Pilots moving up from indoor toy drones want a small, quick quadcopter that they can race and throw about outdoors while watching its camera picture in analog goggles. They order it online, ready built, and add their own battery and radio. They crash it daily, on grass, grit and gate posts. A craft that arrives damaged, or that one bent part puts out of use, comes back as a return. Spares must therefore be cheap and common, and repair must suit a kitchen table.

The product is a 3-inch FPV racing quadcopter, sold by an online brand at 10,000 a year for about 100 US dollars without pack or radio. The maker has machining, sheet cutting and bending, plastic and rubber moulding, printing, finishing and circuit-board assembly in house or close by. It buys castings, springs, motors, electronics and fasteners from catalogue suppliers.

| Need | Target or limit |
|---|---|
| Propellers | common 3-inch spares with 1.5 mm bore; each changed in under a minute |
| Thrust at full throttle | 1.9 N from each rotor, on a 3S pack |
| Battery | owner's 2S or 3S pack, up to 12.6 V and 45 g, XT30 plug |
| Input power, bursts | 400 W |
| Mass without pack | 72 g |
| Footprint, propellers turning | within 200 mm square |
| Camera angle | level to 35° up, set by the owner |
| Crash repair | frame damage at one rotor mended with one screwdriver, no soldering |
| Shipping | works after a 1 m drop in its box |
| Retail price | about 100 dollars |

The designer's answer:

Four rotors at 1.9 N give 7.6 N. With a 45 g pack and a 72 g craft the weight is 1.15 N, so this machine accelerates hard, and the frame sees thrust and crashes far more than its own weight. I take two load cases: 1.9 N upward at every motor, and a knock on a motor or on the nose, for which I want as much margin as the mass allows.

**Fitting four 3-inch discs round a narrow body**

A square X puts the same load on all four arms. The discs are 76.2 mm across. They would just miss each other at a 108 mm wheelbase, but the body sets a higher limit, because the roof lies at nearly the height of the blade tips. With a 142 mm wheelbase the rotors stand 100.4 mm apart and the discs pass the roof's tail corners with 2.1 mm to spare. At 135 mm they would overlap those corners by 0.9 mm. The swept square is 100.4 + 76.2 = 177 mm.

A one-piece frame has the fewest parts, but it needs a blank about 124 mm square, and one broken arm scraps it all. Four separate arms and a narrow bottom plate need about half that sheet, and an arm can be changed alone. I take the separate arms. Their pointed roots meet in the middle between the bottom plate and a small clamp plate.

**Arms that must not bend**

Carbon laminate is the obvious sheet. At a 100-dollar price I would rather spend on motors and electronics than on a dear sheet that wears cutters quickly. Phenolic laminate is cheap and routs well, but it is soft. A 6 x 2.5 mm arm has I = 7.8 mm⁴ and stands out 58.5 mm beyond its outer screw. With E near 7.5 GPa, 1.9 N bends it 1.9 x 58.5³ / (3 x 7500 x 7.8) = 2.2 mm. A moulded glass-filled nylon arm would be about as soft.

In 7075-T6 the same arm, even with a flute milled in its underside, bends about 0.3 mm. The flute is 3.6 mm wide and 1.5 mm deep and saves about 0.5 g an arm. It leaves I = 4.7 mm⁴. The bending moment at its inner end is 1.9 x 43 = 82 N mm, which gives 27 MPa on the lower edge. The arm yields at roughly 34 N on the motor. So the arms are aluminium, routed and anodised, and the plates, which bend far less, are 1.5 mm phenolic. Routing suits both at this volume and needs no press tools. It asks for slots wider than the 1.5 mm cutter and for reliefs in sharp inner corners.

Two M2 screws, 9 mm apart in 2.05 mm holes, locate each arm. The play lets the motor wander 0.05/9 x 63 = 0.35 mm either way. Ordinary 2.2 mm holes would allow 1.4 mm.

**Rotors**

At 1.9 N the ideal power through a 76.2 mm disc is 1.9^1.5 / √(2 x 1.225 x 0.00456) = 25 W. I allow twice that for a small propeller. At 33,000 rpm, 50 W is 14 mN m. A bought 1104 outrunner of 4300 rpm/V makes 2.2 mN m per ampere: 11 mN m at its continuous 5 A and 20 at its 9 A peak. Full throttle is therefore for bursts. That speed takes 7.7 V of back-EMF, which leaves 3.4 V of an 11.1 V pack to drive the current. A 3000 rpm/V winding would need 11.0 V and leave almost nothing. There is no gearing. Two shielded bearings carry the 1.5 mm shaft, and an E-clip under the lower one takes the thrust.

The propellers are catalogue three-blade 3016s. Two screws in each hub would hold them surely, but they make a field change slow. I push them onto a short knurl on the shaft instead. By estimate it holds some 17 N and 30 mN m in the worst case, still to be tested.

**Boards, camera and height**

The speed controllers sit on a lower deck and the flight controller on an upper one that plugs in. The 25.5 mm hole square is turned 45°, which puts its screws on the craft's axes, between the arms. Set square, they would run through the arms. Rubber grommets carry both decks.

The video transmitter hangs under the roof. With 15 mm standoffs the tip of the front deck screw ends 0.5 mm below the transmitter's board; 14 mm standoffs would make them collide. Nylon standoffs weigh 0.2 g each, less than half of what aluminium ones would.

The camera is a bought 14 mm unit between two upright cheek plates, with one M2 screw a side as pivot and clamp. A fixed wedge would be simpler but offers one angle only. The tilt runs from 21° down to 40° up, where the camera meets the roof. The cheeks reach 3.4 mm ahead of a level lens, so a gate post that gets in between the front arms meets them before the lens. How hard a knock they stand has still to be worked out. At the tail a moulded TPU mount grips the rear standoffs and lets the video antenna bend in a crash or in the post.

The pack lies on a studded rubber pad under a doubled rubber band. The studs stand 0.2 mm above the screw heads, so the pack rests on rubber.

**Wiring**

Three wires run from each corner of the lower deck to a board on the arm, which passes the phases on and lights two LEDs. Three more go on to the motor. Cloth tape binds them to the arm. The two 18 AWG battery leads and the capacitor are tied down through slots in the bottom plate, so a tug on the plug doesn't reach the solder. The camera wires are tied to a front standoff with a slack loop for the tilt. The transmitter's harness has a service loop, so the roof can lie beside the frame while its two plugs go in.

**Assembly and repair**

Press nuts go into the bottom plate, then arms and clamp plate from below, standoffs, motors and arm boards. The lower deck follows, and all phase wires are soldered while their pads lie open. Then come tape, receiver, upper deck, camera cage, antenna mount, roof and propellers. To change an arm, the owner unwinds the tape, peels off the arm board, takes out four motor screws and two arm screws, eases the other arm screws and draws the arm outward.

**Check against the brief**

- Propellers: 3-inch, 1.5 mm bore, met. The one-minute change is to be tested; it needs a 4 mm aluminium peg, not in the model yet, that goes through the arm's 4.2 mm hole and backs the shaft's lower end while the hub is pushed on.
- Thrust of 1.9 N a rotor on 3S: to be tested. A 2S pack gives less, as its 7.4 V is below the back-EMF at 33,000 rpm.
- Pack and plug: met. The plug is an XT30, and at 12.6 V the motors are within their rating and the capacitor within its 25 V. A nearly flat 2S pack sags below the 7 V that many video transmitters need, so I take one that runs on 5 V. The converter holds 5 V down to a pack of 6 V, which is 3 V a cell. It feeds the transmitter 0.3 A, the camera 0.1 A, the receiver 0.06 A and the processor's regulator 0.2 A, together 0.66 A of its 1 A. USB alone gives only 0.5 A, so the transmitter sits on the converter's side of the diode and USB feeds just the other 0.36 A.
- 400 W: missed. It is 32 A at 12.6 V. The motors take 36 A together at peak and the switches 15 A each, but the plug is rated at 30 A, so its heating in bursts needs measuring. Each speed controller is therefore set to hold its motor to 7.4 A. Four make 29.6 A, and the electronics' 0.4 A brings the pack to 30 A. That gives 30 x 11.1 = 333 W once the pack sags under that load, and still covers the thrust's 14 / 2.2 = 6.4 A a motor. Is that enough for the buyer?
- Mass of 72 g: missed. I estimate 81 g. The arms weigh 12.5 g; solid carbon ones would save about 4 g. That still leaves 77 g, so I ask the buyer whether 81 g will do. Take-off weight becomes 1.24 N, still a sixth of the intended thrust.
- Footprint: met, 177 mm of the 200 mm allowed.
- Camera: met, 21° down to 40° up, where level to 35° up is asked.
- Crash repair: met by changing the arm, with one driver and no soldering. The fresh tape and thread lock that it needs have yet to be added to the box. Bent arms will be common: at 34 N the arm has sprung 5.4 mm and taken 34 x 5.4 / 2 = 92 N mm, a 7 cm fall onto one motor. The brand must therefore stock cheap spare arms, and a stronger section has to be weighed against its mass.
- Drop in the box: to be tested, once the box and its padding are designed.
- Price: not costed; parts and labour have still to be added up. Phenolic plates, separate arms and catalogue motors and propellers serve it.

Some weak spots stay open. Long full throttle will overheat the motors, so the speed controllers need a time limit, set from the winding's measured temperature. The discs pass the roof closely: blade flex and arm play must be shown to stay within the 2.1 mm, or the arms lengthened. There is no switch or fuse, so the plug is the only isolator. A lead crushed in a crash could short the pack and start a fire, so the red lead needs, right behind the plug, a fuse that carries the 30 A bursts. Its rating has to be worked out, and so has a mounting that stands the pull when a crash throws the pack off. Some small parts on the lower deck have one pad solid in a copper pour and may stand up in reflow, so those pads need thermal reliefs and the first panels a look.

**Unfused leads**

The model that follows still lacks the fuse. That holds up its release, as do the buyer's two answers, the costing and the open sums and tests.

design.py (build123d, millimetres) builds the pieces and their assembly, and ends with product, the parts list, where each made piece names the folder of its shop programs. Its other words: bodies: what moves as one, the first standing still; joins: how the copies of a body hold; joints: a tree, each at 0 in the pose drawn; holds_by: the pair that keeps a setting, or hand, or load; stops: copies that meet at the end of a range; cables: drawn only; order: each copy with the way it comes from, and how far; show: about six seconds of the product at work; in_place: wound, tied or threaded where it sits; carries: the load of its use; yearly: how many are made in a year; spec: the ratings, loads, sizes and flows of such a product; drives: what moves each axis; tools: tool points with their payload; balances: it walks, flies, swims or balances. Part 1 of 2:

FILE: design.py
"""3-inch FPV quadcopter. The nose points to -x, the craft's right side to +y."""
import functools
import math

from build123d import *


# ---- Layout
WHEELBASE = 142
REACH = WHEELBASE / 2
ARM_ANGLES = (45, 135, -45, -135)  # rotor 1 rear right, 2 front right, 3 rear left, 4 front left
SPINS = (-1, 1, 1, -1)  # seen from above: 1 is anticlockwise
BLADE_ANGLES = (-83, -66, 97, -60)
SIDES = (-1, 1)

# ---- M2 fasteners (ISO 7045 pan heads)
M2, M2_PITCH, M2_CLEAR = 2, 0.4, 2.2
HEAD_D, HEAD_H = 4, 1.6
HEX_AF = 4
PRESS_NUT_HOLE, PRESS_NUT_SHANK, PRESS_NUT_FLANGE = 3, 1.4, 0.6
PRESS = 0.02  # interference of a push fit

PLATE_T, ARM_T = 1.5, 2.5
STANDOFF_L, STANDOFF_THREAD = 15, 6
CLAMP_Z = HEAD_H
ARM_Z = CLAMP_Z + PLATE_T
BOTTOM_Z = ARM_Z + ARM_T
FLOOR_Z = BOTTOM_Z + PLATE_T
TOP_Z = FLOOR_Z + STANDOFF_L
ROOF_Z = TOP_Z + PLATE_T
FRONT_POST_X, REAR_POST_X, POST_Y = -25, 39.2, 9
POSTS = [(x, s * POST_Y) for x in (FRONT_POST_X, REAR_POST_X) for s in SIDES]
ARM_W, TIP_W = 6, 13.6
FLARE_FROM, FLARE_TO, FORK_ROOT = 64.5, 69, 76
ROOT_GAP = 0.05  # between the pointed roots of the arms
ARM_SCREWS, ARM_HOLE = (3.5, 12.5), 2.05  # from the centre, along each arm; the close holes locate it
FLUTE, FLUTE_W, FLUTE_DEPTH = (26, 63), 3.6, 1.5  # lightens the metal arm from below
CLAMP_LOBE_W, CLAMP_REACH = 7, 15.8
NOSE_X, NOSE_Y, NOTCH_X, NOTCH_Y = -41.5, 10.6, -37.8, 7.4
WINDOW_X, WINDOW_SIZE = -31, (5.4, 10.6)
CHEEK_GAP = 16
CHEEK_Y = (CHEEK_GAP + PLATE_T) / 2
TAB_X, TAB_L, TAB_PLAY, TAB_END_PLAY = -33.9, 6.2, 0.1, 0.05
CHEEK_PINCH = 0.04  # each shoulder stands this far into its plate, so that the frame screws clamp the cage
CHEEK_REAR_X, CHEEK_BOW_X, CHEEK_LIP = -29.2, -46.3, 1.5
CHEEK_WINDOW_X, CHEEK_WINDOW_ZS, CHEEK_WINDOW = -41, (11.6, 18.4), (4.2, 3.2)
RELIEF_R = 0.8  # cutter reliefs at the roots of the tabs
EAR_DIAMOND, TAIL_Y = 22.2, 11
SLOT_W, SLOT_Y = 1.8, 4.5
TOP_SLOTS = [(-21.5, 4.6, 0), (11, 35.4, 0), *[(a, b, s * SLOT_Y) for a, b in ((-18.4, 1.2), (15, 35.4)) for s in SIDES]]
BOTTOM_SLOT_Y = 4.9
BOTTOM_SLOTS = [(19, 37.6, s * BOTTOM_SLOT_Y) for s in SIDES]
PAD_T, PAD_HOLE, STUD_H, STUD_W, STUD_PITCH = 1.5, 4.3, 0.3, 1.0, 2.1  # the studs stand above the screw heads
BAND_W, BAND_T = 5, 0.8
BAND_TURNS = ((-4.4, 9.5, 1.7), (6.2, 8.6, -1.5))  # x of each turn at the plate's edge, its inner half width, its bow

# ---- Motor 1104, bought assembled and balanced; heights from the arm's top face
FOOT_PCD, FOOT_T, LEG_W, LEG_REACH, FOOT_FILLET = 9, 2.6, 4, 6.5, 1.6
CLIP_RELIEF_D = 4.2
BEARING_ID, BEARING_OD, BEARING_W = 1.5, 4, 2  # 681XZZ
TUBE_D, TUBE_SHOULDER_D, TUBE_BORE = 5, 5.6, 3.3
STATOR_D, STATOR_H, STATOR_Z, SLOTS = 11, 4, 5.2, 9
STATOR_RING_D, TOOTH_W, SHOE_T, SLOT_MOUTH, COIL_T = 6.4, 0.9, 0.45, 0.9, 0.6
TUBE_TOP = STATOR_Z + STATOR_H
LOW_BEARING_Z, TOP_BEARING_Z = 0, TUBE_TOP - BEARING_W  # the clip lies below the sole, where it slides on from the side
BOND = 0.02  # glue line
AIR_GAP, POLES, MAGNET_H, MAGNET_ARC = 0.2, 12, 5, 25
MAGNET_Z = STATOR_Z + (STATOR_H - MAGNET_H) / 2
BELL_D, CAN_BORE, CAN_Z, CAN_TOP, SEAM_Z, SEAM = 14.1, 13.2, 4.5, 13.3, 10.5, (0.5, 0.1)
CAP_TOP, SEAT_Z, SEAT_D, CAP_CHAMFER = 13.9, 14.4, 8, 0.5
SPIGOT_H, SKIRT_T, FINGER_L, CAP_BOSS_D, CAP_BOSS_Z, INNER_RING_D = 0.4, 0.3, 1.5, 7.6, 11.9, 2.2
VENTS, VENT_D, VENT_PCD = 6, 1.5, 10.6
SHAFT_D, SHAFT_Z, SHAFT_TOP, GROOVE_D = 1.5, -1.2, 19.4, 1.2  # the ground shaft of a T-mount
KNURL_D, KNURL_L, KNURL_RIDGES, KNURL_RIDGE_W = 1.58, 3, 9, 0.14  # straight knurl of 0.5 pitch above the propeller seat
SHIM_T, CLIP_T = 0.2, 0.3
CLIP_Z = LOW_BEARING_Z - SHIM_T - CLIP_T

# ---- Propeller 3016 (3 x 1.6 inch) with a T-mount hub, a catalogue spare; heights from the hub's underside
PROP_D, PROP_PITCH, BLADES = 76.2, 41, 3
HUB_D, HUB_H, HUB_DRAFT, HUB_SCREWS = 9.2, 5.5, 0.75, 5
HUB_BORE, HUB_LEAD_IN = SHAFT_D - 0.01, 0.2  # a push fit: the shaft's knurl bites into it and carries the torque; the two screw holes stay empty
MOST_DROP, EDGE_LAND = 4, 0.2
AEROFOIL = ((0.35, 0.78), (0.68, 1), (0.9, 0.75))  # from the trailing edge: share of the chord, share of the thickness
# radius, leading edge (y, z), trailing edge (y), thickness
BLADE_ROWS = [(2.6, 2.3, 4.7, -3.1, 1.1), (6, 2.9, 4.9, -3.8, 1.1), (10, 3.1, 5.3, -4.5, 1.05), (15, 3.1, 5.5, -5.0, 0.95), (20, 3.0, 5.4, -4.7, 0.85), (25, 2.7, 5.1, -4.2, 0.7),
              (30, 2.2, 4.7, -3.7, 0.6), (34, 1.5, 4.3, -3.5, 0.5), (36.5, 0.6, 4.1, -3.5, 0.45), (PROP_D / 2 - 0.1, -1.1, 3.8, -3.2, 0.35)]

# ---- Arm boards and sleeves; lengths from the centre of the craft
LED_FROM, LED_TO, LED_W, LED_T = 22, 55, 5.8, 0.8
LEDS, LED_PADS, LED_PAD_L = (41, 45.6), (26.2, 50.8), 4.4
PHASE_WIRE, PHASE_PITCH = 0.9, 1.7
SLEEVE_T, SLEEVE_ROOM = 0.2, 1.0
INNER_SLEEVE, OUTER_SLEEVE = (22.5, 29.5), (48.5, 63.5)

# ---- Main board: speed controllers below, flight controller above
STACK_PATTERN = 25.5
STACK_R = STACK_PATTERN / math.sqrt(2)
SIDE_EARS, DECK_EARS = [(0, s * STACK_R) for s in SIDES], [(s * STACK_R, 0) for s in SIDES]  # the upper deck has the front and the rear one too
STACK = SIDE_EARS + DECK_EARS
GROMMET_D, GROMMET_HOLE, GROMMET_FOOT, GROMMET_HEAD, STACK_NUT_H = 4.6, 3, 2.5, 1, 4
ESC_HALF, ESC_CORNER, ESC_EAR_R, ESC_T = 14.5, 5, 2.9, 1.2
ESC_Z = FLOOR_Z + GROMMET_FOOT
MOTOR_PAD_R, MOTOR_PAD_PITCH, MOTOR_PAD_HOLE = 15.4, 2.8, 1.4
BATTERY_TAB_Y, BATTERY_PAD, BATTERY_HOLE = 7.6, (17.6, 5.2), 2.4
HEADER_YS = (-11.9, 11.3)  # unequal, so that the upper deck plugs in one way only
HEADER_PINS, HEADER_PITCH, HEADER_HOLE, HEADER_PIN, HEADER_W = 4, 1.27, 0.65, 0.4, 1.6
SOCKET_H, HEADER_H, PIN_DEPTH = 1.4, 1, 2.2
FC_HALF, FC_CORNER, FC_T = 13, 4, 1
FC_Z = ESC_Z + ESC_T + SOCKET_H + HEADER_H
DECK_GROMMET_Z = ESC_Z + ESC_T + GROMMET_HEAD
USB_X = 7.9
# solder pads on the upper deck, by signal
CAMERA_PAD_HOLE = 0.7
CAMERA_PADS = {"+5V": (-11.8, 3.2), "GND": (-11.8, 4.9), "CAM": (-11.8, 6.6)}
VTX_PADS = {"+5TX": (3.6, -11.8), "GND": (5.2, -11.8), "VIDEO": (6.8, -11.8), "TX2": (8.4, -11.8)}
RECEIVER_PADS = {"TX1": (11.8, 1), "RX1": (11.8, 2.6), "GND": (11.8, 4.2), "+5V": (11.8, 5.8)}
SPARE_PADS = {"+5V": (-8.4, -11.8), "GND": (-6.8, -11.8), "STRIP": (-5.2, -11.8), "RX2": (-3.6, -11.8)}
CAPACITOR_D, CAPACITOR_L, CAPACITOR_X = 6.3, 11, 22.5
CAPACITOR_Z = FLOOR_Z + CAPACITOR_D / 2

# ---- Camera, video and radio
PIVOT_X, PIVOT_Z, TILT = -36.3, 14.8, (-21, 40)
CAMERA_W, CAMERA_H, CAMERA_FACE, CAMERA_BACK, CAMERA_THREAD = 14, 12, 1.8, 4.7, 3.2  # the nano size: 14 across its M2 faces
CAMERA_SPACER = (CHEEK_GAP - CAMERA_W) / 2
LENS_D, LENS_FRONT, LENS_HEAD, BARREL_D = 9.2, 6.6, 3.4, 7
VTX_X, VTX_PATTERN, VTX_SIZE, VTX_T, VTX_EAR_R, VTX_SPACER = -9.1, 20, (25, 20), 1, 2.9, 3
VTX_Z = TOP_Z - VTX_SPACER - VTX_T
VTX_HOLES = [(VTX_X + a * VTX_PATTERN / 2, b * VTX_PATTERN / 2) for a in SIDES for b in SIDES]
# Sockets under the transmitter, from its centre, and their plugs
VTX_SOCKET, UFL_AT = (VTX_SIZE[0] / 2, 3.7), (10.5, -4)
UFL_D, UFL_H, UFL_PLUG_D, UFL_MATED, UFL_TAIL = 2, 1.25, 2.6, 2.3, 3
HARNESS_PITCH, HARNESS_PLUG, HARNESS_DEPTH, HARNESS_WALL = 1, (5, 1.2, 3.4), 2.4, 0.4
# The receiver's aerial stands behind both plates, clear of pack and battery leads
RECEIVER_X, RECEIVER_SIZE, RECEIVER_SOCKET, AERIAL_AT, AERIAL = 39.5, (11, 10, 2.4), (-2.4, 3.6, 3.4), (3.8, 2.6), 3.2
TIE_Z, TIE_W, TIE_T, SIGNAL_WIRE = 12, 1.8, 0.9, 0.6
MOUNT_H, MOUNT_COLLAR_D, MOUNT_DRAFT, MOUNT_GRIP = 5, 6.1, 1, 0.1
MOUNT_Z = TOP_Z - MOUNT_H
BRIDGE_X, BRIDGE_L, BRIDGE_H = 44.6, 3.4, 4
HORN_AT, HORN_D, HORN_H, HORN_HOLE = (44.6, 7.8), 4.2, 2.2, 1.6
BOSS_TOP, BOSS_D, BOSS_DEPTH, SOCKET_FLAT, ANTENNA_RISE = (52.3, 0, 22), 7.8, 3.2, 2, 61
ANTENNA_D, ANTENNA_SLEEVE, ANTENNA_TIP_D, ANTENNA_TIP, COAX_D = 4.8, 12.4, 2.8, 18.6, 1.1

# ---- Battery lead: XT30 plug on 18 AWG wire
PLUG_W, PLUG_T, PLUG_L, PLUG_PINS, PLUG_SOCKET = 10.2, 5.2, 12.8, 5, 7
PLUG_AT, PLUG_WAY, PLUG_FACING = (66.1, -1.6, 46.8), (0.69, -0.02, 0.72), (-0.64, -0.49, 0.6)
PLUG_PANEL, PLUG_PANEL_AT, PLUG_PANEL_DEPTH = (5.6, 2.8), (-0.7, 2), 0.2
LEAD_D, SHRINK_D, SHRINK_L, CUP_L = 2.1, 3.2, 11.5, 3
LEAD_TIE_X, LEAD_TIE_W, LEAD_TIE_T = 29.5, 2.5, 1
LEAD_TIE_Z = CAPACITOR_Z + math.sqrt((CAPACITOR_D + LEAD_D) ** 2 - LEAD_D ** 2) / 2  # both leads lie on the capacitor

BASE = (Align.CENTER, Align.CENTER, Align.MIN)
HANGING = (Align.CENTER, Align.CENTER, Align.MAX)


def polar(r, angle, across=0):
    """The point r along a direction and `across` to its left."""
    c, s = math.cos(math.radians(angle)), math.sin(math.radians(angle))
    return r * c - across * s, r * s + across * c


def outline(corners):
    """A face through corners (x, y, radius), each rounded to its radius."""
    with BuildSketch() as sketch:
        with BuildLine():
            Polyline(*[c[:2] for c in corners], close=True)
        make_face()
        for x, y, radius in corners:
            if radius:
                fillet(sketch.vertices().sort_by_distance((x, y, 0))[0], radius)
    face = sketch.face()
    return face if face.normal_at().Z > 0 else -face


def symmetric(half):
    """A face from the corners on its +y side."""
    return outline(half + [(x, -y, r) for x, y, r in reversed(half) if y])


def turned(points):
    """A half section (radius, height), ready to revolve about Z."""
    return Plane.XZ * outline([(r, z, 0) for r, z in points])


def slots(rows, width):
    """Slots along x from rows of (start, end, y)."""
    return [Pos((a + b) / 2, y) * SlotOverall(b - a, width, mode=Mode.PRIVATE) for a, b, y in rows]


def nose():
    """The front corners that top and bottom plate share, with the notch for the lens."""
    return [(NOTCH_X + 1.5, 0, 11.5), (NOSE_X + 0.2, NOTCH_Y + 1.3, 0.8), (NOSE_X + 0.2, NOSE_Y, 0.8)]


def cage_openings():
    """The window over the camera's plug, the slots for the cheeks' tabs and the standoff holes."""
    wide = PLATE_T + TAB_PLAY
    long = TAB_L + TAB_END_PLAY + wide - math.sqrt(wide ** 2 - PLATE_T ** 2)  # the tab's corners meet the round ends
    return [Pos(WINDOW_X, 0) * RectangleRounded(*WINDOW_SIZE, 1.5, mode=Mode.PRIVATE),
            *slots([(TAB_X - long / 2, TAB_X + long / 2, s * CHEEK_Y) for s in SIDES], wide),
            *[Pos(p) * Circle(M2_CLEAR / 2, mode=Mode.PRIVATE) for p in POSTS]]


ARM_BOLTS = [polar(r, a) for a in ARM_ANGLES for r in ARM_SCREWS]
FOOT_HOLES = [polar(FOOT_PCD / 2, a) for a in ARM_ANGLES]
HEADER_XS = [(k - (HEADER_PINS - 1) / 2) * HEADER_PITCH for k in range(HEADER_PINS)]


# ---------------------------------------------------------------- Frame
def make_arm():
    """Lies along +x from the centre of the craft. Two close-fitting screws locate it; the pointed roots meet in the middle."""
    half = TIP_W / 2
    with BuildPart() as part:
        with BuildSketch():
            add(symmetric([(ROOT_GAP, 0, 0.5), (ROOT_GAP + ARM_W / 2, ARM_W / 2, 1), (FLARE_FROM, ARM_W / 2, 3), (FLARE_TO, half, 3),
                           (FORK_ROOT + half, half, 1.1), (FORK_ROOT, 0, 1.1)]))
            with Locations(*[(r, 0) for r in ARM_SCREWS]):
                Circle(ARM_HOLE / 2, mode=Mode.SUBTRACT)
            with Locations(*[(REACH + x, y) for x, y in FOOT_HOLES]):
                Circle(M2_CLEAR / 2, mode=Mode.SUBTRACT)
            with Locations((REACH, 0)):
                Circle(CLIP_RELIEF_D / 2, mode=Mode.SUBTRACT)
        extrude(amount=ARM_T)
        with BuildSketch():
            add(slots([(*FLUTE, 0)], FLUTE_W))
        extrude(amount=FLUTE_DEPTH, mode=Mode.SUBTRACT)
    return part.part


def make_clamp_plate():
    """A cross under the arm roots"""
    w = CLAMP_LOBE_W / 2
    lobe = [(CLAMP_REACH, -w, 3), (CLAMP_REACH, w, 3), (w, w, 5)]
    with BuildPart() as part:
        with BuildSketch():
            add(outline([(*polar(u, a, v), r) for a in sorted(ARM_ANGLES) for u, v, r in lobe]))
            with Locations(*ARM_BOLTS):
                Circle(M2_CLEAR / 2, mode=Mode.SUBTRACT)
        extrude(amount=PLATE_T)
    return part.part


def make_bottom_plate():
    with BuildPart() as part:
        with BuildSketch():
            add(symmetric(nose() + [(-20, 13.2, 10), (12.2 - EAR_DIAMOND, 12.2, 1.5), (0, EAR_DIAMOND, 3.2), (EAR_DIAMOND - TAIL_Y, TAIL_Y, 3),
                                    (REAR_POST_X - 8, TAIL_Y, 20), (REAR_POST_X + 2.4, TAIL_Y + 0.4, 2.2), (REAR_POST_X + 2.4, 6.4, 1.5), (REAR_POST_X + 0.2, 3, 2)]))
            add(cage_openings() + slots(BOTTOM_SLOTS, SLOT_W), mode=Mode.SUBTRACT)
            with Locations(*STACK):
                Circle(M2_CLEAR / 2, mode=Mode.SUBTRACT)
            with Locations(*ARM_BOLTS):
                Circle(PRESS_NUT_HOLE / 2, mode=Mode.SUBTRACT)
        extrude(amount=PLATE_T)
    return part.part


def make_top_plate():
    (front_x, _), (ear_x, _) = VTX_HOLES[0], VTX_HOLES[-1]
    with BuildPart() as part:
        with BuildSketch():
            add(symmetric(nose() + [(front_x + 0.8, 13.4, 4), (-7, 9.4, 12), (ear_x - 2.4, 8.6, 0.9), (ear_x - 2.4, 12.4, 2.3), (ear_x + 2.4, 12.4, 2.3), (ear_x + 2.4, 8.3, 0.9),
                                    (18, 7.9, 60), (REAR_POST_X + 2.3, 11.8, 2.2), (REAR_POST_X + 2.3, 7.2, 1.5), (REAR_POST_X - 1.6, 3.8, 2)]))
            add(cage_openings() + slots(TOP_SLOTS, SLOT_W), mode=Mode.SUBTRACT)
            with Locations(*VTX_HOLES):
                Circle(M2_CLEAR / 2, mode=Mode.SUBTRACT)
        extrude(amount=PLATE_T)
    return part.part


def make_side_plate():
    """The camera's cheek, drawn flat: its y is the height in the craft."""
    lip, front, rear = NOSE_X, TAB_X - TAB_L / 2, TAB_X + TAB_L / 2
    middle, top, low = (FLOOR_Z + TOP_Z) / 2, TOP_Z + CHEEK_PINCH, FLOOR_Z - CHEEK_PINCH
    with BuildPart() as part:
        with BuildSketch() as sketch:
            with BuildLine():
                upper = [(lip - CHEEK_LIP, ROOF_Z), (lip, ROOF_Z), (lip, top), (front, top), (front, ROOF_Z), (rear, ROOF_Z), (rear, top), (CHEEK_REAR_X, top)]
                Polyline(*upper, *[(x, 2 * middle - z) for x, z in reversed(upper)])
                ThreePointArc((lip - CHEEK_LIP, BOTTOM_Z), (CHEEK_BOW_X, middle), upper[0])
            make_face()
            fillet(sketch.vertices().filter_by(lambda v: abs(v.X - lip + CHEEK_LIP) < 0.01), 1)
            step = RELIEF_R / math.sqrt(2)
            with Locations(*[(x + way * step, z + up * step) for x, way in ((lip, 1), (front, -1)) for z, up in ((top, 1), (low, -1))]):
                Circle(RELIEF_R + 0.02, mode=Mode.SUBTRACT)
            with Locations(*[(rear + step, z + up * step) for z, up in ((top, 1), (low, -1))]):
                Circle(RELIEF_R + 0.02, mode=Mode.SUBTRACT)
            with Locations(*[(CHEEK_WINDOW_X, z) for z in CHEEK_WINDOW_ZS]):
                SlotOverall(*CHEEK_WINDOW, mode=Mode.SUBTRACT)
            with Locations((PIVOT_X, PIVOT_Z)):
                Circle(M2_CLEAR / 2, mode=Mode.SUBTRACT)
        extrude(amount=PLATE_T, dir=(0, 0, 1))
    return part.part


@functools.cache
def make_battery_pad():
    """Studded rubber that keeps the pack from sliding. Two screw heads are sunk in it and bear on the plate."""
    front_x = VTX_HOLES[0][0]
    with BuildPart() as part:
        with BuildSketch() as sheet:
            add(symmetric([(-25, 0, 2), (-21, 4.4, 2), (-21, 7.4, 1.5), (-22.6, 9.6, 2), (front_x - 1.6, 13.6, 2.5), (-7, 8.9, 12), (0, 7.4, 20), (18, 7.4, 60),
                           (REAR_POST_X - 2.3, 10.6, 0.8), (REAR_POST_X - 2.3, 7.4, 1), (REAR_POST_X - 0.8, 5.6, 0.8), (REAR_POST_X - 1.9, 3.6, 1)]))
            add(slots(TOP_SLOTS, SLOT_W), mode=Mode.SUBTRACT)
            with Locations(*VTX_HOLES[:2]):
                Circle(PAD_HOLE / 2, mode=Mode.SUBTRACT)
        face = sheet.face()
        extrude(amount=PAD_T)
        step, rim = STUD_PITCH / 2, STUD_W * 0.55
        rows = [s * y for s in SIDES for y in (1.6, 2.9, *[6.1 + k * step for k in range(7)])]
        grid = [(i * step, y) for j, y in enumerate(rows) for i in range(-23, 37) if (i + j % 9) % 2 == 0]
        grid += [(i * step, y) for y, odd in ((0, 1), (-SLOT_Y, 0), (SLOT_Y, 0)) for i in range(-23, 37) if i % 2 == odd]
        spots = [p for p in grid if all(face.is_inside(Vector(p) + Vector(polar(rim, a))) for a in range(0, 360, 45))
                 and all(math.dist(p, h) > PAD_HOLE / 2 + rim for h in VTX_HOLES[:2])]
        with Locations(*[(*p, PAD_T) for p in spots]):
            Cone(STUD_W / 2, STUD_W / 2 - STUD_H / 2, STUD_H, align=BASE)
    return part.part


def make_battery_band():
    """One rubber band, doubled: two turns over the pad that cross under the top plate."""
    high = PLATE_T + PAD_T + STUD_H
    with BuildPart() as part:
        w = BAND_W / 2
        for x, half, bow in BAND_TURNS:
            with BuildSketch(Plane.YZ.offset(x), mode=Mode.PRIVATE) as loop:
                with Locations((0, high / 2)):
                    RectangleRounded(2 * (half + BAND_T), high + 2 * BAND_T, BAND_T + 0.4)
                    RectangleRounded(2 * half, high, 0.4, mode=Mode.SUBTRACT)
                Rectangle(2 * (half - 1), 2 * BAND_T + 0.2, mode=Mode.SUBTRACT)
            with BuildSketch(mode=Mode.PRIVATE) as plan:
                with BuildLine():
                    for edge in (x - w, x + w):
                        ThreePointArc((edge, -half + 1), (edge + bow, 0), (edge, half - 1))
                    for s in SIDES:
                        Polyline((x - w, s * (half - 1)), (x - w, s * (half + 2)), (x + w, s * (half + 2)), (x + w, s * (half - 1)))
                make_face()
            add(extrude(Plane.YZ.offset(x) * loop.sketch_local, amount=BAND_W, both=True, mode=Mode.PRIVATE) & extrude(plan.sketch, amount=2 * high, both=True, mode=Mode.PRIVATE))
        (xa, ya, _), (xb, yb, _) = BAND_TURNS
        for s in SIDES:
            strip = [(xa, ya - 1), (xa, ya - 3), (xb, 3 - yb), (xb, 1 - yb)]
            extrude(outline([(x - w, s * y, 0) for x, y in strip] + [(x + w, s * y, 0) for x, y in strip[::-1]]), amount=-BAND_T)
    return part.part


def antenna_plane():
    """On the mouth of the mount's boss, with z along the antenna."""
    x, z = polar(1, ANTENNA_RISE)
    return Plane(BOSS_TOP, x_dir=(0, 1, 0), z_dir=(x, 0, z))


def antenna_socket():
    """The socket with a short flat on each side, and the upright window under it that passes the U.FL plug. With them two straight cores, one from above and one from below, form the slanted socket"""
    grip, floor = ANTENNA_D - 2 * MOUNT_GRIP, antenna_plane().offset(-BOSS_DEPTH)
    with BuildSketch(mode=Mode.PRIVATE) as section:
        Circle(grip / 2)
        Rectangle(grip, SOCKET_FLAT)
    window = section.face().split(Plane((0, -SOCKET_FLAT / 2, 0), z_dir=(0, 1, 0)))
    return extrude(floor * section.face(), amount=BOSS_DEPTH, dir=floor.z_dir, mode=Mode.PRIVATE), extrude(floor * window, amount=MOUNT_H, dir=(0, 0, -1), mode=Mode.PRIVATE)


def make_antenna_mount():
    """Collars on the rear standoffs, a bridge with two horns for whip aerials, and the slanted boss of the video antenna."""
    lean, (horn_x, horn_y) = math.tan(math.radians(MOUNT_DRAFT)), HORN_AT
    horns = [(horn_x, s * horn_y) for s in SIDES]
    with BuildPart() as part:
        with Locations(antenna_plane()):
            Cylinder(BOSS_D / 2, 12, align=HANGING)
        split(bisect_by=Plane.XY.offset(MOUNT_Z))
        with BuildSketch(Plane.XY.offset(MOUNT_Z)):
            add(symmetric([(BRIDGE_X + BRIDGE_L, 2.4, 0), (BRIDGE_X + 1, 4, 0), (REAR_POST_X + 2.2, POST_Y + 1, 0), (REAR_POST_X + 1, POST_Y - 2.2, 0), (BRIDGE_X - BRIDGE_L / 2, 3.6, 0)]))
        extrude(amount=BRIDGE_H, taper=MOUNT_DRAFT)
        with Locations(*[(*p, MOUNT_Z) for p in POSTS[2:]]):
            Cone(MOUNT_COLLAR_D / 2, MOUNT_COLLAR_D / 2 - lean * MOUNT_H, MOUNT_H, align=BASE)
        with Locations(*[(*p, TOP_Z - HORN_H) for p in horns]):
            Cone(HORN_D / 2, HORN_D / 2 - lean * HORN_H, HORN_H, align=BASE)
        with BuildSketch(Plane.XY.offset(MOUNT_Z)):
            with Locations(*POSTS[2:]):
                RegularPolygon(HEX_AF / 2 - MOUNT_GRIP, 6, major_radius=False)
        extrude(amount=MOUNT_H, mode=Mode.SUBTRACT)
        with Locations(*[(*p, TOP_Z) for p in horns]):
            Cylinder(HORN_HOLE / 2, HORN_H - 0.8, align=HANGING, mode=Mode.SUBTRACT)
        add(antenna_socket(), mode=Mode.SUBTRACT)
    return part.part


# ---------------------------------------------------------------- Propellers, bought
def blade_edges(row):
    """Trailing and leading edge (y, z) of an anticlockwise blade: the pitch sets how far the trailing edge drops."""
    r, lead, high, trail, _ = row
    return (trail, high - min(MOST_DROP, PROP_PITCH * (lead - trail) / (2 * math.pi * r))), (lead, high)


def blade_section(row):
    """A flat-bottomed aerofoil, thickest a third of the chord behind its leading edge."""
    r, thick = row[0], row[-1]
    tail, lead = (Vector(r, *p) for p in blade_edges(row))
    land, steep = Vector(0, 0, EDGE_LAND / 2), (lead - tail).length / (lead - tail).Y
    back = [tail - land + (lead - tail) * along + Vector(0, 0, high * thick * steep) for along, high in AEROFOIL]
    return Wire([Edge.make_line(tail - land, tail + land), Edge.make_spline([tail + land, *back, lead + land], parameters=[0, *[along for along, _ in AEROFOIL], 1]),
                 Edge.make_line(lead + land, lead - land), Edge.make_line(lead - land, tail - land)])


def make_propeller_ccw():
    with BuildPart() as part:
        Cone(HUB_D / 2 + HUB_H * math.tan(math.radians(HUB_DRAFT)), HUB_D / 2, HUB_H, align=BASE)
        fillet(part.edges().sort_by(Axis.Z)[-1], 0.25)
        with PolarLocations(0, BLADES):
            add(Solid.make_loft([blade_section(row) for row in BLADE_ROWS]))
        Cylinder(HUB_BORE / 2, HUB_H, align=BASE, mode=Mode.SUBTRACT)
        Cone(HUB_BORE / 2 + HUB_LEAD_IN, HUB_BORE / 2, 2 * HUB_LEAD_IN, align=BASE, mode=Mode.SUBTRACT)
        with PolarLocations(HUB_SCREWS / 2, 2):
            Cylinder(M2 / 2 + 0.05, HUB_H, align=BASE, mode=Mode.SUBTRACT)
    return part.part


def make_propeller_cw():
    with BuildPart() as part:
        add(mirror(make_propeller_ccw(), Plane.XZ, mode=Mode.PRIVATE))
    return part.part


# ---------------------------------------------------------------- Motor, a bought unit
def foot_outline():
    """Four legs, between which the leads and the cooling air pass."""
    w = LEG_W / 2
    leg = [(LEG_REACH, -w, w - 0.1), (LEG_REACH, w, w - 0.1), (w + 0.2, w + 0.2, FOOT_FILLET)]
    return outline([(*polar(u, a, v), r) for a in sorted(ARM_ANGLES) for u, v, r in leg])


def make_motor_base():
    """Foot and bearing tube. The foot has the usual four M2 holes on a 9 mm circle."""
    seat, low = BEARING_OD / 2, LOW_BEARING_Z + BEARING_W
    with BuildPart() as part:
        extrude(foot_outline(), amount=FOOT_T)
        revolve(turned([(0, FOOT_T), (TUBE_SHOULDER_D / 2, FOOT_T), (TUBE_SHOULDER_D / 2, STATOR_Z), (TUBE_D / 2, STATOR_Z), (TUBE_D / 2, TUBE_TOP - 0.15), (TUBE_D / 2 - 0.15, TUBE_TOP), (0, TUBE_TOP)]), Axis.Z)
        revolve(turned([(0, 0), (seat + 0.2, 0), (seat, 0.2), (seat, low), (TUBE_BORE / 2, low), (TUBE_BORE / 2, TOP_BEARING_Z), (seat, TOP_BEARING_Z), (seat, TUBE_TOP - 0.1),
                        (seat + 0.1, TUBE_TOP), (0, TUBE_TOP)]), Axis.Z, mode=Mode.SUBTRACT)
        with Locations(*FOOT_HOLES):
            Cylinder(M2 / 2, FOOT_T, align=BASE, mode=Mode.SUBTRACT)
    return part.part


def make_bell_cap():
    """Carries the can and the propeller; its two M2 holes are those of a T-mount. Its nose rests on the upper bearing, and a comb on its skirt spaces the magnets."""
    bore, nose, rim, skirt, under, comb = SHAFT_D / 2, INNER_RING_D / 2, CAN_BORE / 2, CAN_BORE / 2 - SKIRT_T, CAN_TOP - SPIGOT_H, MAGNET_Z + MAGNET_H
    with BuildPart() as part:
        revolve(turned([(bore, TUBE_TOP), (nose, TUBE_TOP), (nose + 0.3, CAP_BOSS_Z), (CAP_BOSS_D / 2, CAP_BOSS_Z), (CAP_BOSS_D / 2, under), (skirt, under), (skirt, comb), (rim, comb), (rim, CAN_TOP),
                        (BELL_D / 2, CAN_TOP), (BELL_D / 2, CAP_TOP - CAP_CHAMFER), (BELL_D / 2 - CAP_CHAMFER, CAP_TOP), (SEAT_D / 2, CAP_TOP), (SEAT_D / 2, SEAT_Z), (bore, SEAT_Z)]), Axis.Z)
        finger = revolve(turned([(skirt, comb), (skirt, comb - FINGER_L), (rim, comb - FINGER_L), (rim, comb)]), Axis.Z, 360 / POLES - MAGNET_ARC, mode=Mode.PRIVATE)
        with PolarLocations(0, POLES, MAGNET_ARC):
            add(finger)
        with PolarLocations(HUB_SCREWS / 2, 2):
            Cylinder(M2 / 2, SEAT_Z, align=BASE, mode=Mode.SUBTRACT)
        with PolarLocations(VENT_PCD / 2, VENTS, 180 / VENTS):
            Cylinder(VENT_D / 2, SEAT_Z, align=BASE, mode=Mode.SUBTRACT)
    return part.part


def make_bell_can():
    """The steel yoke behind the magnets, with a fine seam line round it."""
    with BuildPart() as part:
        with Locations((0, 0, CAN_Z)):
            Cylinder(BELL_D / 2, CAN_TOP - CAN_Z, align=BASE)
            Cylinder(CAN_BORE / 2, CAN_TOP - CAN_Z, align=BASE, mode=Mode.SUBTRACT)
        wide, deep = SEAM
        revolve(turned([(BELL_D / 2 - deep, SEAM_Z - wide / 2), (BELL_D, SEAM_Z - wide / 2), (BELL_D, SEAM_Z + wide / 2), (BELL_D / 2 - deep, SEAM_Z + wide / 2)]), Axis.Z, mode=Mode.SUBTRACT)
    return part.part


def make_motor_shaft():
    """Ground, and pressed into the cap plain end first. The knurl grips the propeller, and the groove takes the E-clip"""
    r, groove = SHAFT_D / 2, CLIP_Z - 0.05
    with BuildPart() as part:
        revolve(turned([(0, SHAFT_Z), (r - 0.1, SHAFT_Z), (r, SHAFT_Z + 0.1), (r, groove), (GROOVE_D / 2, groove), (GROOVE_D / 2, CLIP_Z + CLIP_T), (r, CLIP_Z + CLIP_T),
                        (r, SHAFT_TOP - 0.2), (r - 0.2, SHAFT_TOP), (0, SHAFT_TOP)]), Axis.Z)
        with BuildSketch(Plane.XY.offset(SEAT_Z)):
            with PolarLocations(KNURL_D / 2 - KNURL_RIDGE_W / math.sqrt(2), KNURL_RIDGES):
                Rectangle(KNURL_RIDGE_W, KNURL_RIDGE_W, rotation=45)
        extrude(amount=KNURL_L)
    return part.part


def make_stator_core():
    """Twenty laminations of 0.2 mm, nine teeth"""
    with BuildPart() as part:
        with BuildSketch(Plane.XY.offset(STATOR_Z)):
            Circle(STATOR_D / 2)
            Circle(STATOR_D / 2 - SHOE_T, mode=Mode.SUBTRACT)
            with PolarLocations(STATOR_D / 2, SLOTS, 180 / SLOTS):
                Rectangle(2, SLOT_MOUTH, mode=Mode.SUBTRACT)
            with PolarLocations((STATOR_D + TUBE_D) / 4, SLOTS):
                Rectangle((STATOR_D - TUBE_D) / 2 - SHOE_T, TOOTH_W)
            Circle(STATOR_RING_D / 2)
            Circle(TUBE_D / 2 + BOND, mode=Mode.SUBTRACT)
        extrude(amount=STATOR_H)
    return part.part


def make_stator_winding():
    """Nine coils, and the ring of wires that links them in three phases"""
    start, end = STATOR_RING_D / 2 + 0.05, STATOR_D / 2 - SHOE_T - 0.15
    with BuildPart() as part:
        with BuildSketch(Plane.YZ.offset(start), mode=Mode.PRIVATE) as turns:
            with Locations((0, STATOR_Z + STATOR_H / 2)):
                SlotOverall(STATOR_H + 4 * COIL_T, TOOTH_W + 2 * COIL_T, rotation=90)
                Rectangle(TOOTH_W, STATOR_H, mode=Mode.SUBTRACT)
        coil = extrude(turns.sketch, amount=end - start, mode=Mode.PRIVATE)
        with PolarLocations(0, SLOTS):
            add(coil)
        with Locations((0, 0, STATOR_Z - 2.5 * COIL_T)):
            Cylinder(start + 1.1, COIL_T, align=BASE)
            Cylinder(start + 0.3, COIL_T, align=BASE, mode=Mode.SUBTRACT)
    return part.part


def make_magnet():
    """One arc of the twelve"""
    inner, outer, low = STATOR_D / 2 + AIR_GAP, CAN_BORE / 2 - BOND, MAGNET_Z
    with BuildPart() as part:
        revolve(turned([(inner, low), (outer, low), (outer, low + MAGNET_H), (inner, low + MAGNET_H)]), Axis.Z, MAGNET_ARC)
    return part.part


def ring(bore, outside, high):
    with BuildPart() as part:
        Cylinder(outside / 2, high, align=BASE)
        Cylinder(bore / 2, high, align=BASE, mode=Mode.SUBTRACT)
    return part.part


def make_bearing_outer():
    """Outer ring and shields; the balls are drawn as one with the inner ring"""
    with BuildPart() as part:
        add(ring(2.3, BEARING_OD, BEARING_W))
        with Locations((0, 0, BEARING_W / 2)):
            Cylinder(1.7, 0.7, mode=Mode.SUBTRACT)
    return part.part


def make_bearing_inner():
    with BuildPart() as part:
        add(ring(BEARING_ID, INNER_RING_D, BEARING_W))
        with Locations((0, 0, BEARING_W / 2)):
            with PolarLocations(1.35, 7):
                Sphere(0.33)
    return part.part


def make_shim():
    return ring(SHAFT_D + 0.05, INNER_RING_D, SHIM_T)


def make_e_clip():
    with BuildPart() as part:
        with BuildSketch():
            Circle(1.5)
            Circle(GROOVE_D / 2, mode=Mode.SUBTRACT)
            Rectangle(3, 1.02, align=(Align.MIN, Align.CENTER), mode=Mode.SUBTRACT)
        extrude(amount=CLIP_T)
    return part.part


# ---------------------------------------------------------------- Boards
def make_led_board():
    """Carries the three phases along the arm and lights two LEDs from them."""
    with BuildPart() as part:
        with BuildSketch():
            with Locations(((LED_FROM + LED_TO) / 2, 0)):
                RectangleRounded(LED_TO - LED_FROM, LED_W, 0.5)
        extrude(amount=LED_T)
    return part.part


def make_esc_deck():
    """Four speed controllers. The ears have the 25.5 mm pattern; the rear one is widened to the battery tab."""
    h, c, e, tip = ESC_HALF, ESC_HALF - ESC_CORNER, ESC_EAR_R, STACK_R + ESC_EAR_R
    with BuildPart() as part:
        with BuildSketch():
            add(symmetric([(-tip, e, e - 0.1), (-h, e, 1), (-h, c, 1), (-c, h, 1), (-e, h, 1), (-e, tip, e - 0.1), (e, tip, e - 0.1), (e, h, 1), (c, h, 1), (h, c, 0.5),
                           (h, BATTERY_TAB_Y, 1), (tip, BATTERY_TAB_Y, 2.5)]))
            with Locations(*STACK):
                Circle(GROMMET_HOLE / 2, mode=Mode.SUBTRACT)
            with Locations(*[(x, y) for x in HEADER_XS for y in HEADER_YS]):
                Circle(HEADER_HOLE / 2, mode=Mode.SUBTRACT)
            with Locations(*[polar(MOTOR_PAD_R, a, k * MOTOR_PAD_PITCH) for a in ARM_ANGLES for k in (-1, 0, 1)]):
                Circle(MOTOR_PAD_HOLE / 2, mode=Mode.SUBTRACT)
            with Locations(*[(BATTERY_PAD[0], s * BATTERY_PAD[1]) for s in SIDES]):
                Circle(BATTERY_HOLE / 2, mode=Mode.SUBTRACT)
        extrude(amount=ESC_T)
    return part.part


def make_fc_deck():
    """Processor, gyroscope, display chip and regulators. The rear right corner stays square for the USB socket."""
    h, c, e, tip = FC_HALF, FC_HALF - FC_CORNER, ESC_EAR_R, STACK_R + ESC_EAR_R
    ear = lambda s: [(s * h, -s * e, 1), (s * tip, -s * e, e - 0.1), (s * tip, s * e, e - 0.1), (s * h, s * e, 1)]
    with BuildPart() as part:
        with BuildSketch():
            add(outline([(h, h, 1), (-c, h, 1), (-h, c, 1), *ear(-1), (-h, -c, 1), (-c, -h, 1), (c + 1, -h, 1), (h, -c - 1, 1), *ear(1)]))
            with Locations(*DECK_EARS):
                Circle(GROMMET_HOLE / 2, mode=Mode.SUBTRACT)
            with Locations(*[(x, y) for x in HEADER_XS for y in HEADER_YS]):
                Circle(HEADER_HOLE / 2, mode=Mode.SUBTRACT)
            with Locations(*CAMERA_PADS.values()):
                Circle(CAMERA_PAD_HOLE / 2, mode=Mode.SUBTRACT)
        extrude(amount=FC_T)
    return part.part


def make_deck_header():
    """1.27 mm pin header, soldered under the upper deck."""
    with BuildPart() as part:
        Box(HEADER_PINS * HEADER_PITCH, HEADER_W, HEADER_H, align=HANGING)
        with Locations(*[(x, 0, FC_T + 0.3) for x in HEADER_XS]):
            Cylinder(HEADER_PIN / 2, FC_T + 0.3 + HEADER_H + PIN_DEPTH, align=HANGING)
    return part.part


def make_deck_socket():
    """Its low socket on the lower deck: the contacts reach down into the board."""
    with BuildPart() as part:
        Box(HEADER_PINS * HEADER_PITCH, HEADER_W, SOCKET_H, align=BASE)
        with Locations(*[(x, 0, SOCKET_H) for x in HEADER_XS]):
            Cylinder(HEADER_HOLE / 2 - BOND, SOCKET_H + ESC_T + 0.3, align=HANGING)
            Cylinder(HEADER_PIN / 2, PIN_DEPTH + 0.3, align=HANGING, mode=Mode.SUBTRACT)
    return part.part


def grommet(foot, board):
    with BuildPart() as part:
        r, neck, top = GROMMET_D / 2, GROMMET_HOLE / 2, foot + board
        revolve(turned([(M2 / 2, 0), (r - 0.3, 0), (r, 0.3), (r, foot), (neck, foot), (neck, top), (r, top), (r, top + GROMMET_HEAD - 0.3), (r - 0.3, top + GROMMET_HEAD),
                        (M2 / 2, top + GROMMET_HEAD)]), Axis.Z)
    return part.part


def make_grommet():
    return grommet(GROMMET_FOOT, ESC_T)


def make_deck_grommet():
    return grommet(FC_Z - DECK_GROMMET_Z, FC_T)


def sleeve(start, end):
    """Cloth tape round arm, board and wires."""
    w, high = ARM_W / 2, ARM_T + LED_T + SLEEVE_ROOM
    with BuildPart() as part:
        with BuildSketch(Plane.YZ.offset(start)):
            t = SLEEVE_T
            add(outline([(-w - t, -t, t), (w + t, -t, t), (w + t, high + t, 1 + t), (-w - t, high + t, 1 + t)]))
            add(outline([(-w, 0, 0), (w, 0, 0), (w, high, 1), (-w, high, 1)]), mode=Mode.SUBTRACT)
        extrude(amount=end - start)
    return part.part


def make_inner_sleeve():
    return sleeve(*INNER_SLEEVE)


def make_outer_sleeve():
    return sleeve(*OUTER_SLEEVE)


# ---------------------------------------------------------------- Bought units
def make_camera():
    """Nano camera on its pivot, looking along -x: lens, holder with an M2 hole in each side, sensor board and plug."""
    with BuildPart() as part:
        with Locations((-CAMERA_FACE, 0, 0)):
            Box(CAMERA_FACE + 2.8, CAMERA_W, CAMERA_H, align=(Align.MIN, Align.CENTER, Align.CENTER))
        chamfer(part.edges().filter_by(Axis.X), 1.5)
        with Locations((CAMERA_BACK, 0, 0)):
            Box(0.9, CAMERA_W, CAMERA_H, align=(Align.MAX, Align.CENTER, Align.CENTER))
            Box(5, 5.5, 3, align=Align.CENTER)
        r, neck = LENS_D / 2, LENS_FRONT - LENS_HEAD
        revolve(Plane.ZY * turned([(0, 0), (BARREL_D / 2, 0), (BARREL_D / 2, neck), (r, neck), (r, LENS_FRONT - 0.3), (r - 0.3, LENS_FRONT), (r - 0.8, LENS_FRONT), (r - 1, LENS_FRONT - 0.6), (0, LENS_FRONT - 0.6)]), Axis.X)
        for s in SIDES:
            with Locations(Plane((0, s * CAMERA_W / 2, 0), z_dir=(0, -s, 0))):
                Cylinder(M2 / 2, CAMERA_THREAD, align=BASE, mode=Mode.SUBTRACT)
    return part.part


def make_camera_glass():
    with BuildPart() as part:
        with BuildSketch(Plane.XZ):
            with BuildLine():
                r = LENS_D / 2 - 1.2
                Polyline((0, 0.55), (0, 0), (r, 0), (r, 0.1))
                RadiusArc((r, 0.1), (0, 0.55), -14)
            make_face()
        revolve(axis=Axis.Z)
    return part.part


def harness_key(grip=0):
    """The plug's body, keyed by two chamfers. The socket's mouth is at z = 0, and the wires leave along +z"""
    wide, thick, long = HARNESS_PLUG
    with BuildPart() as part:
        with Locations((0, 0, -HARNESS_DEPTH)):
            Box(wide + grip, thick + grip, long, align=BASE)
        chamfer(part.edges().filter_by(Axis.Z).group_by(Axis.Y)[-1], HARNESS_WALL)
    return part.part


def make_harness_plug():
    return harness_key(PRESS)


def harness_socket():
    """The block that takes the harness plug."""
    wide, thick, _ = HARNESS_PLUG
    return Box(wide + 2 * HARNESS_WALL, thick + 2 * HARNESS_WALL, HARNESS_DEPTH + HARNESS_WALL, align=HANGING, mode=Mode.PRIVATE)


VTX_MOUTH = Plane((*VTX_SOCKET, -HARNESS_PLUG[1] / 2 - HARNESS_WALL), x_dir=(0, 1, 0), z_dir=(1, 0, 0)).location
RECEIVER_MOUTH = Pos(RECEIVER_SOCKET)


def make_antenna_plug():
    """U.FL, hanging from the board's underside with its lead toward +x"""
    with BuildPart() as part:
        with Locations((0, 0, -UFL_MATED)):
            Cylinder(UFL_PLUG_D / 2, UFL_MATED - 0.3, align=BASE)
            Box(UFL_TAIL, COAX_D + 0.3, COAX_D + 0.2, align=(Align.MIN, Align.CENTER, Align.MIN))
        Cylinder((UFL_D - PRESS) / 2, UFL_H, align=HANGING, mode=Mode.SUBTRACT)
    return part.part


def make_video_transmitter():
    """25 x 20 x 6 mm with ears on a 20 mm square. The shield is on top; the harness and U.FL sockets are underneath, where a finger reaches them with the roof turned over."""
    plug = harness_key()
    with BuildPart() as part:
        with BuildSketch():
            RectangleRounded(*VTX_SIZE, 1)
            with GridLocations(VTX_PATTERN, VTX_PATTERN, 2, 2):
                Circle(VTX_EAR_R)
                Circle(M2_CLEAR / 2, mode=Mode.SUBTRACT)
        extrude(amount=VTX_T)
        with Locations((-1, 0, VTX_T)):
            Box(15, 15, 2, align=BASE)
        Box(10, 10, 1.4, align=HANGING)
        with Locations(UFL_AT):
            Cylinder(UFL_D / 2, UFL_H, align=HANGING)
        add(VTX_MOUTH * harness_socket())
        add(VTX_MOUTH * plug, mode=Mode.SUBTRACT)
    return part.part


def make_receiver():
    """Sleeved 2.4 GHz receiver on its adhesive pad, with a ceramic aerial and the harness socket on top"""
    plug = harness_key()
    with BuildPart() as part:
        Box(*RECEIVER_SIZE, align=BASE)
        fillet(part.edges().filter_by(Axis.X), 0.3)
        with Locations((*AERIAL_AT, RECEIVER_SIZE[2])):
            Box(AERIAL, AERIAL, AERIAL, align=BASE)
        add(RECEIVER_MOUTH * harness_socket())
        add(RECEIVER_MOUTH * plug, mode=Mode.SUBTRACT)
    return part.part


def make_video_antenna():
    with BuildPart() as part:
        r, tip = ANTENNA_D / 2, ANTENNA_TIP_D / 2
        revolve(turned([(0, -BOSS_DEPTH), (r, -BOSS_DEPTH), (r, ANTENNA_SLEEVE - 0.6), (r - 0.2, ANTENNA_SLEEVE), (tip, ANTENNA_SLEEVE + 1.4), (tip, ANTENNA_TIP - 0.3), (tip - 0.3, ANTENNA_TIP), (0, ANTENNA_TIP)]), Axis.Z)
    return part.part


def make_capacitor():
    """Lies along +x, leads at x = 0"""
    with BuildPart() as part:
        Cylinder(CAPACITOR_D / 2, CAPACITOR_L, rotation=(0, 90, 0), align=BASE)
        fillet(part.edges().filter_by(GeomType.CIRCLE), 0.4)
    return part.part


def make_plug_housing():
    """XT30, male: two chamfered corners key it, and each face has a sunk panel."""
    w, t = PLUG_W / 2, PLUG_T / 2
    shape = lambda wall: symmetric([(-w + wall, t - wall, 0.3), (w - 1.4 - wall / 2, t - wall, 0.3), (w - wall, t - 1.4 - wall / 2, 0.3)])
    with BuildPart() as part:
        extrude(shape(0), amount=PLUG_L)
        extrude(Pos(0, 0, PLUG_L) * shape(0.55), amount=-PLUG_SOCKET, mode=Mode.SUBTRACT)
        with GridLocations(PLUG_PINS, 0, 2, 1):
            Cylinder(1.3, PLUG_L, align=BASE, mode=Mode.SUBTRACT)
        with Locations(*[(PLUG_PANEL_AT[0], s * t, PLUG_PANEL_AT[1]) for s in SIDES]):
            Box(PLUG_PANEL[0], 2 * PLUG_PANEL_DEPTH, PLUG_PANEL[1], mode=Mode.SUBTRACT)
    return part.part


def make_plug_pin():
    with BuildPart() as part:
        seat = PLUG_L - PLUG_SOCKET
        revolve(turned([(0, -0.3), (LEAD_D / 2, -0.3), (LEAD_D / 2, -CUP_L), (1.3, -CUP_L), (1.3, seat), (1, seat), (1, PLUG_L - 1.4), (0.5, PLUG_L - 0.8), (0, PLUG_L - 0.8)]), Axis.Z)
    return part.part

def make_lead_sleeve():
    """Heat-shrink over a solder cup and its wire."""
    with BuildPart() as part:
        r, wire = SHRINK_D / 2, LEAD_D / 2 + 0.05
        revolve(turned([(1.3, 0), (r + 0.1, 0), (r + 0.1, -CUP_L - 1), (r - 0.1, -CUP_L - 3), (r - 0.1, -SHRINK_L), (wire, -SHRINK_L), (wire, -CUP_L - 1), (1.3, -CUP_L)]), Axis.Z)
    return part.part


def make_cable_tie():
    """Holds the camera's wires to a front standoff, so that tilting doesn't work their solder joints"""
    corner, flat = HEX_AF / math.sqrt(3), HEX_AF / 2
    loop = outline([(corner, 0, 0), (corner / 2, flat, 0), (-corner / 2, flat, 0), (-corner, 0, 0), (-corner / 2, -flat - SIGNAL_WIRE, 0), (corner / 2, -flat - SIGNAL_WIRE, 0)])
    with BuildPart() as part:
        with BuildSketch():
            add(loop)
            offset(amount=TIE_T)
            with Locations((corner + 1, 0.4)):
                RectangleRounded(3.2, 3.4, 0.4)
            add(loop, mode=Mode.SUBTRACT)
        extrude(amount=TIE_W)
    return part.part


def make_lead_tie():
    """Through both slots of the bottom plate and round capacitor and battery leads: it takes the pull on the plug"""
    web, can, lead = BOTTOM_SLOT_Y - SLOT_W / 2, CAPACITOR_D / 2, LEAD_D / 2
    half = [(web, BOTTOM_Z, 0), (web, FLOOR_Z, 0), (can, CAPACITOR_Z + 1, 2), (2 * lead - 0.2, LEAD_TIE_Z + lead, lead)]
    loop = outline(half + [(-y, z, r) for y, z, r in reversed(half)])
    with BuildPart() as part:
        with BuildSketch(Plane.YZ.offset(LEAD_TIE_X)):
            add(loop)
            offset(amount=LEAD_TIE_T)
            add(loop, mode=Mode.SUBTRACT)
        extrude(amount=LEAD_TIE_W / 2, both=True)
        with Locations((LEAD_TIE_X, web + 1.8, CAPACITOR_Z)):
            Box(4.4, 3.6, 4.4)
    return part.part


# ---------------------------------------------------------------- Fasteners
def make_screw(length):
    with BuildPart() as part:
        with BuildSketch(Plane.XZ):
            with BuildLine():
                Polyline((1.2, HEAD_H), (0, HEAD_H), (0, -length), (0.75, -length), (M2 / 2, 0.25 - length), (M2 / 2, 0), (HEAD_D / 2, 0), (HEAD_D / 2, 0.7))
                RadiusArc((HEAD_D / 2, 0.7), (1.2, HEAD_H), -1.3)
            make_face()
        revolve(axis=Axis.Z)
        with BuildSketch(Plane.XY.offset(HEAD_H)):
            Rectangle(2.1, 0.5)
            Rectangle(0.5, 2.1)
        extrude(amount=-0.9, mode=Mode.SUBTRACT)
    return part.part


def hexagon(high, depth=None):
    """An M2 nut, or with a depth a standoff that is tapped from both ends."""
    with BuildPart() as part:
        with BuildSketch():
            RegularPolygon(HEX_AF / 2, 6, major_radius=False)
        extrude(amount=high)
        with Locations(*[(0, 0, z) for z in ((0, high - depth) if depth else (0,))]):
            Cylinder(M2 / 2, depth or high, align=BASE, mode=Mode.SUBTRACT)
    return part.part


def make_press_nut():
    """Flange on z = 0, shank down in the plate. Its knurl, 0.2 over the hole, is drawn smooth"""
    with BuildPart() as part:
        revolve(turned([(M2 / 2, -PRESS_NUT_SHANK), (PRESS_NUT_HOLE / 2 - 0.15, -PRESS_NUT_SHANK), (PRESS_NUT_HOLE / 2 + PRESS, 0.3 - PRESS_NUT_SHANK), (PRESS_NUT_HOLE / 2 + PRESS, 0),
                        (2, 0), (2, PRESS_NUT_FLANGE), (M2 / 2, PRESS_NUT_FLANGE)]), Axis.Z)
    return part.part


# ---------------------------------------------------------------- Places
def up(x, y, z):
    """A screw that is driven from below."""
    return Location((x, y, z), (180, 0, 0))


ARMS = [Rot(0, 0, a) for a in ARM_ANGLES]
MOTORS = [arm * Pos(REACH, 0, BOTTOM_Z) for arm in ARMS]
ROTORS = [Location((*polar(REACH, a), BOTTOM_Z), (0, 0, b)) for a, b in zip(ARM_ANGLES, BLADE_ANGLES)]
PLUG = Plane(PLUG_AT, x_dir=Vector(PLUG_WAY).cross(Vector(PLUG_FACING)), z_dir=PLUG_WAY)
CAMERA, VTX, RECEIVER = Pos(PIVOT_X, 0, PIVOT_Z), Pos(VTX_X, 0, VTX_Z), Pos(RECEIVER_X, 0, FLOOR_Z)

if __name__ == "__main__":
    arm, side_plate, led_board, inner_sleeve, outer_sleeve = make_arm(), make_side_plate(), make_led_board(), make_inner_sleeve(), make_outer_sleeve()
    base, cap, can, shaft, core, winding, magnet = make_motor_base(), make_bell_cap(), make_bell_can(), make_motor_shaft(), make_stator_core(), make_stator_winding(), make_magnet()
    outer, inner, shim, clip = make_bearing_outer(), make_bearing_inner(), make_shim(), make_e_clip()
    cw, ccw = make_propeller_cw(), make_propeller_ccw()
    screw = {length: make_screw(length) for length in (5, 6, 8, 10, 12)}
    standoff, stack_nut, nut, spacer = hexagon(STANDOFF_L, STANDOFF_THREAD), hexagon(STACK_NUT_H), hexagon(HEAD_H), ring(M2_CLEAR, 3.6, VTX_SPACER)
    press_nut, low_grommet, deck_grommet, header, socket = make_press_nut(), make_grommet(), make_deck_grommet(), make_deck_header(), make_deck_socket()
    pin, lead_sleeve, harness_plug, camera_spacer = make_plug_pin(), make_lead_sleeve(), make_harness_plug(), ring(M2_CLEAR, HEAD_D, CAMERA_SPACER)
    bearings = (LOW_BEARING_Z, TOP_BEARING_Z)
    assembly = Compound(children=[
        Pos(0, 0, BOTTOM_Z) * make_bottom_plate(),  # Bottom plate-1
        Pos(0, 0, CLAMP_Z) * make_clamp_plate(),  # Clamp plate-1
        Pos(0, 0, TOP_Z) * make_top_plate(),  # Top plate-1
        *[a * Pos(0, 0, ARM_Z) * arm for a in ARMS],  # Arm
        *[Location((0, s * CHEEK_Y + PLATE_T / 2, 0), (90, 0, 0)) * side_plate for s in SIDES],  # Side plate
        *[Pos(*p, FLOOR_Z) * press_nut for p in ARM_BOLTS],  # Press nut
        *[up(*p, CLAMP_Z) * screw[6] for p in ARM_BOLTS],  # Arm screw
        *[Pos(*p, FLOOR_Z) * standoff for p in POSTS],  # Standoff
        *[place * screw[6] for place in [up(*p, BOTTOM_Z) for p in POSTS] + [Pos(*p, ROOF_Z) for p in POSTS]],  # Frame screw
        Pos(0, 0, ROOF_Z) * make_battery_pad(),  # Battery pad-1
        Pos(0, 0, TOP_Z) * make_battery_band(),  # Battery band-1
        Pos(0, 0, 0) * make_antenna_mount(),  # Antenna mount-1
        *[m * base for m in MOTORS],  # Motor base
        *[m * core for m in MOTORS],  # Stator core
        *[m * winding for m in MOTORS],  # Stator winding
        *[m * Pos(0, 0, z) * outer for m in MOTORS for z in bearings],  # Bearing outer ring
        *[m * up(*p, -ARM_T) * screw[5] for m in MOTORS for p in FOOT_HOLES],  # Motor screw
        *[r * Pos(0, 0, z) * inner for r in ROTORS for z in bearings],  # Bearing inner ring
        *[r * shaft for r in ROTORS],  # Motor shaft
        *[r * cap for r in ROTORS],  # Bell cap
        *[r * can for r in ROTORS],  # Bell can
        *[r * Rot(0, 0, k * 360 / POLES) * magnet for r in ROTORS for k in range(POLES)],  # Magnet
        *[r * Pos(0, 0, LOW_BEARING_Z - SHIM_T) * shim for r in ROTORS],  # Shim
        *[r * Pos(0, 0, CLIP_Z) * clip for r in ROTORS],  # E-clip
        *[r * Pos(0, 0, SEAT_Z) * cw for r, spin in zip(ROTORS, SPINS) if spin < 0],  # Propeller CW
        *[r * Pos(0, 0, SEAT_Z) * ccw for r, spin in zip(ROTORS, SPINS) if spin > 0],  # Propeller CCW
        *[a * Pos(0, 0, BOTTOM_Z) * led_board for a in ARMS],  # LED board
        *[a * Pos(0, 0, ARM_Z) * inner_sleeve for a in ARMS],  # Inner sleeve
        *[a * Pos(0, 0, ARM_Z) * outer_sleeve for a in ARMS],  # Outer sleeve
        Pos(0, 0, ESC_Z) * make_esc_deck(),  # Speed controller board-1
        Pos(0, 0, FC_Z) * make_fc_deck(),  # Flight controller board-1
        *[Pos(0, y, ESC_Z + ESC_T) * socket for y in HEADER_YS],  # Deck socket
        *[Pos(0, y, FC_Z) * header for y in HEADER_YS],  # Deck header
        *[Pos(*p, FLOOR_Z) * low_grommet for p in STACK],  # Grommet
        *[up(*p, BOTTOM_Z) * screw[10] for p in SIDE_EARS],  # Stack screw
        *[Pos(*p, DECK_GROMMET_Z) * stack_nut for p in SIDE_EARS],  # Stack nut
        *[Pos(*p, DECK_GROMMET_Z) * deck_grommet for p in DECK_EARS],  # Deck grommet
        *[up(*p, BOTTOM_Z) * screw[12] for p in DECK_EARS],  # Deck screw
        *[Pos(*p, FC_Z + FC_T + GROMMET_HEAD) * nut for p in DECK_EARS],  # Deck nut
        Pos(CAPACITOR_X, 0, CAPACITOR_Z) * make_capacitor(),  # Capacitor-1
        Pos(0, 0, 0) * make_lead_tie(),  # Lead tie-1
        CAMERA * make_camera(),  # Camera-1
        CAMERA * Location((0.6 - LENS_FRONT, 0, 0), (0, -90, 0)) * make_camera_glass(),  # Camera glass-1
        *[CAMERA * Location((0, s * CAMERA_W / 2, 0), (-90 * s, 0, 0)) * camera_spacer for s in SIDES],  # Camera spacer
        *[CAMERA * Location((0, s * (CHEEK_GAP / 2 + PLATE_T), 0), (-90 * s, 0, 0)) * screw[5] for s in SIDES],  # Camera screw
        Pos(*POSTS[1], TIE_Z) * make_cable_tie(),  # Cable tie-1
        VTX * make_video_transmitter(),  # Video transmitter-1
        *[Pos(*p, TOP_Z - VTX_SPACER) * spacer for p in VTX_HOLES],  # Transmitter spacer
        *[Pos(*p, ROOF_Z) * screw[8] for p in VTX_HOLES],  # Transmitter screw
        *[Pos(*p, VTX_Z - HEAD_H) * nut for p in VTX_HOLES],  # Transmitter nut
        RECEIVER * make_receiver(),  # Receiver-1
        *[mouth * harness_plug for mouth in (VTX * VTX_MOUTH, RECEIVER * RECEIVER_MOUTH)],  # Harness plug
        VTX * Pos(UFL_AT) * make_antenna_plug(),  # Antenna plug-1
        antenna_plane().location * make_video_antenna(),  # Video antenna-1
        PLUG.location * make_plug_housing(),  # Plug housing-1
        *[PLUG.location * Pos(s * PLUG_PINS / 2, 0, 0) * pin for s in SIDES],  # Plug pin
        *[PLUG.location * Pos(s * PLUG_PINS / 2, 0, 0) * lead_sleeve for s in SIDES],  # Lead sleeve
    ])
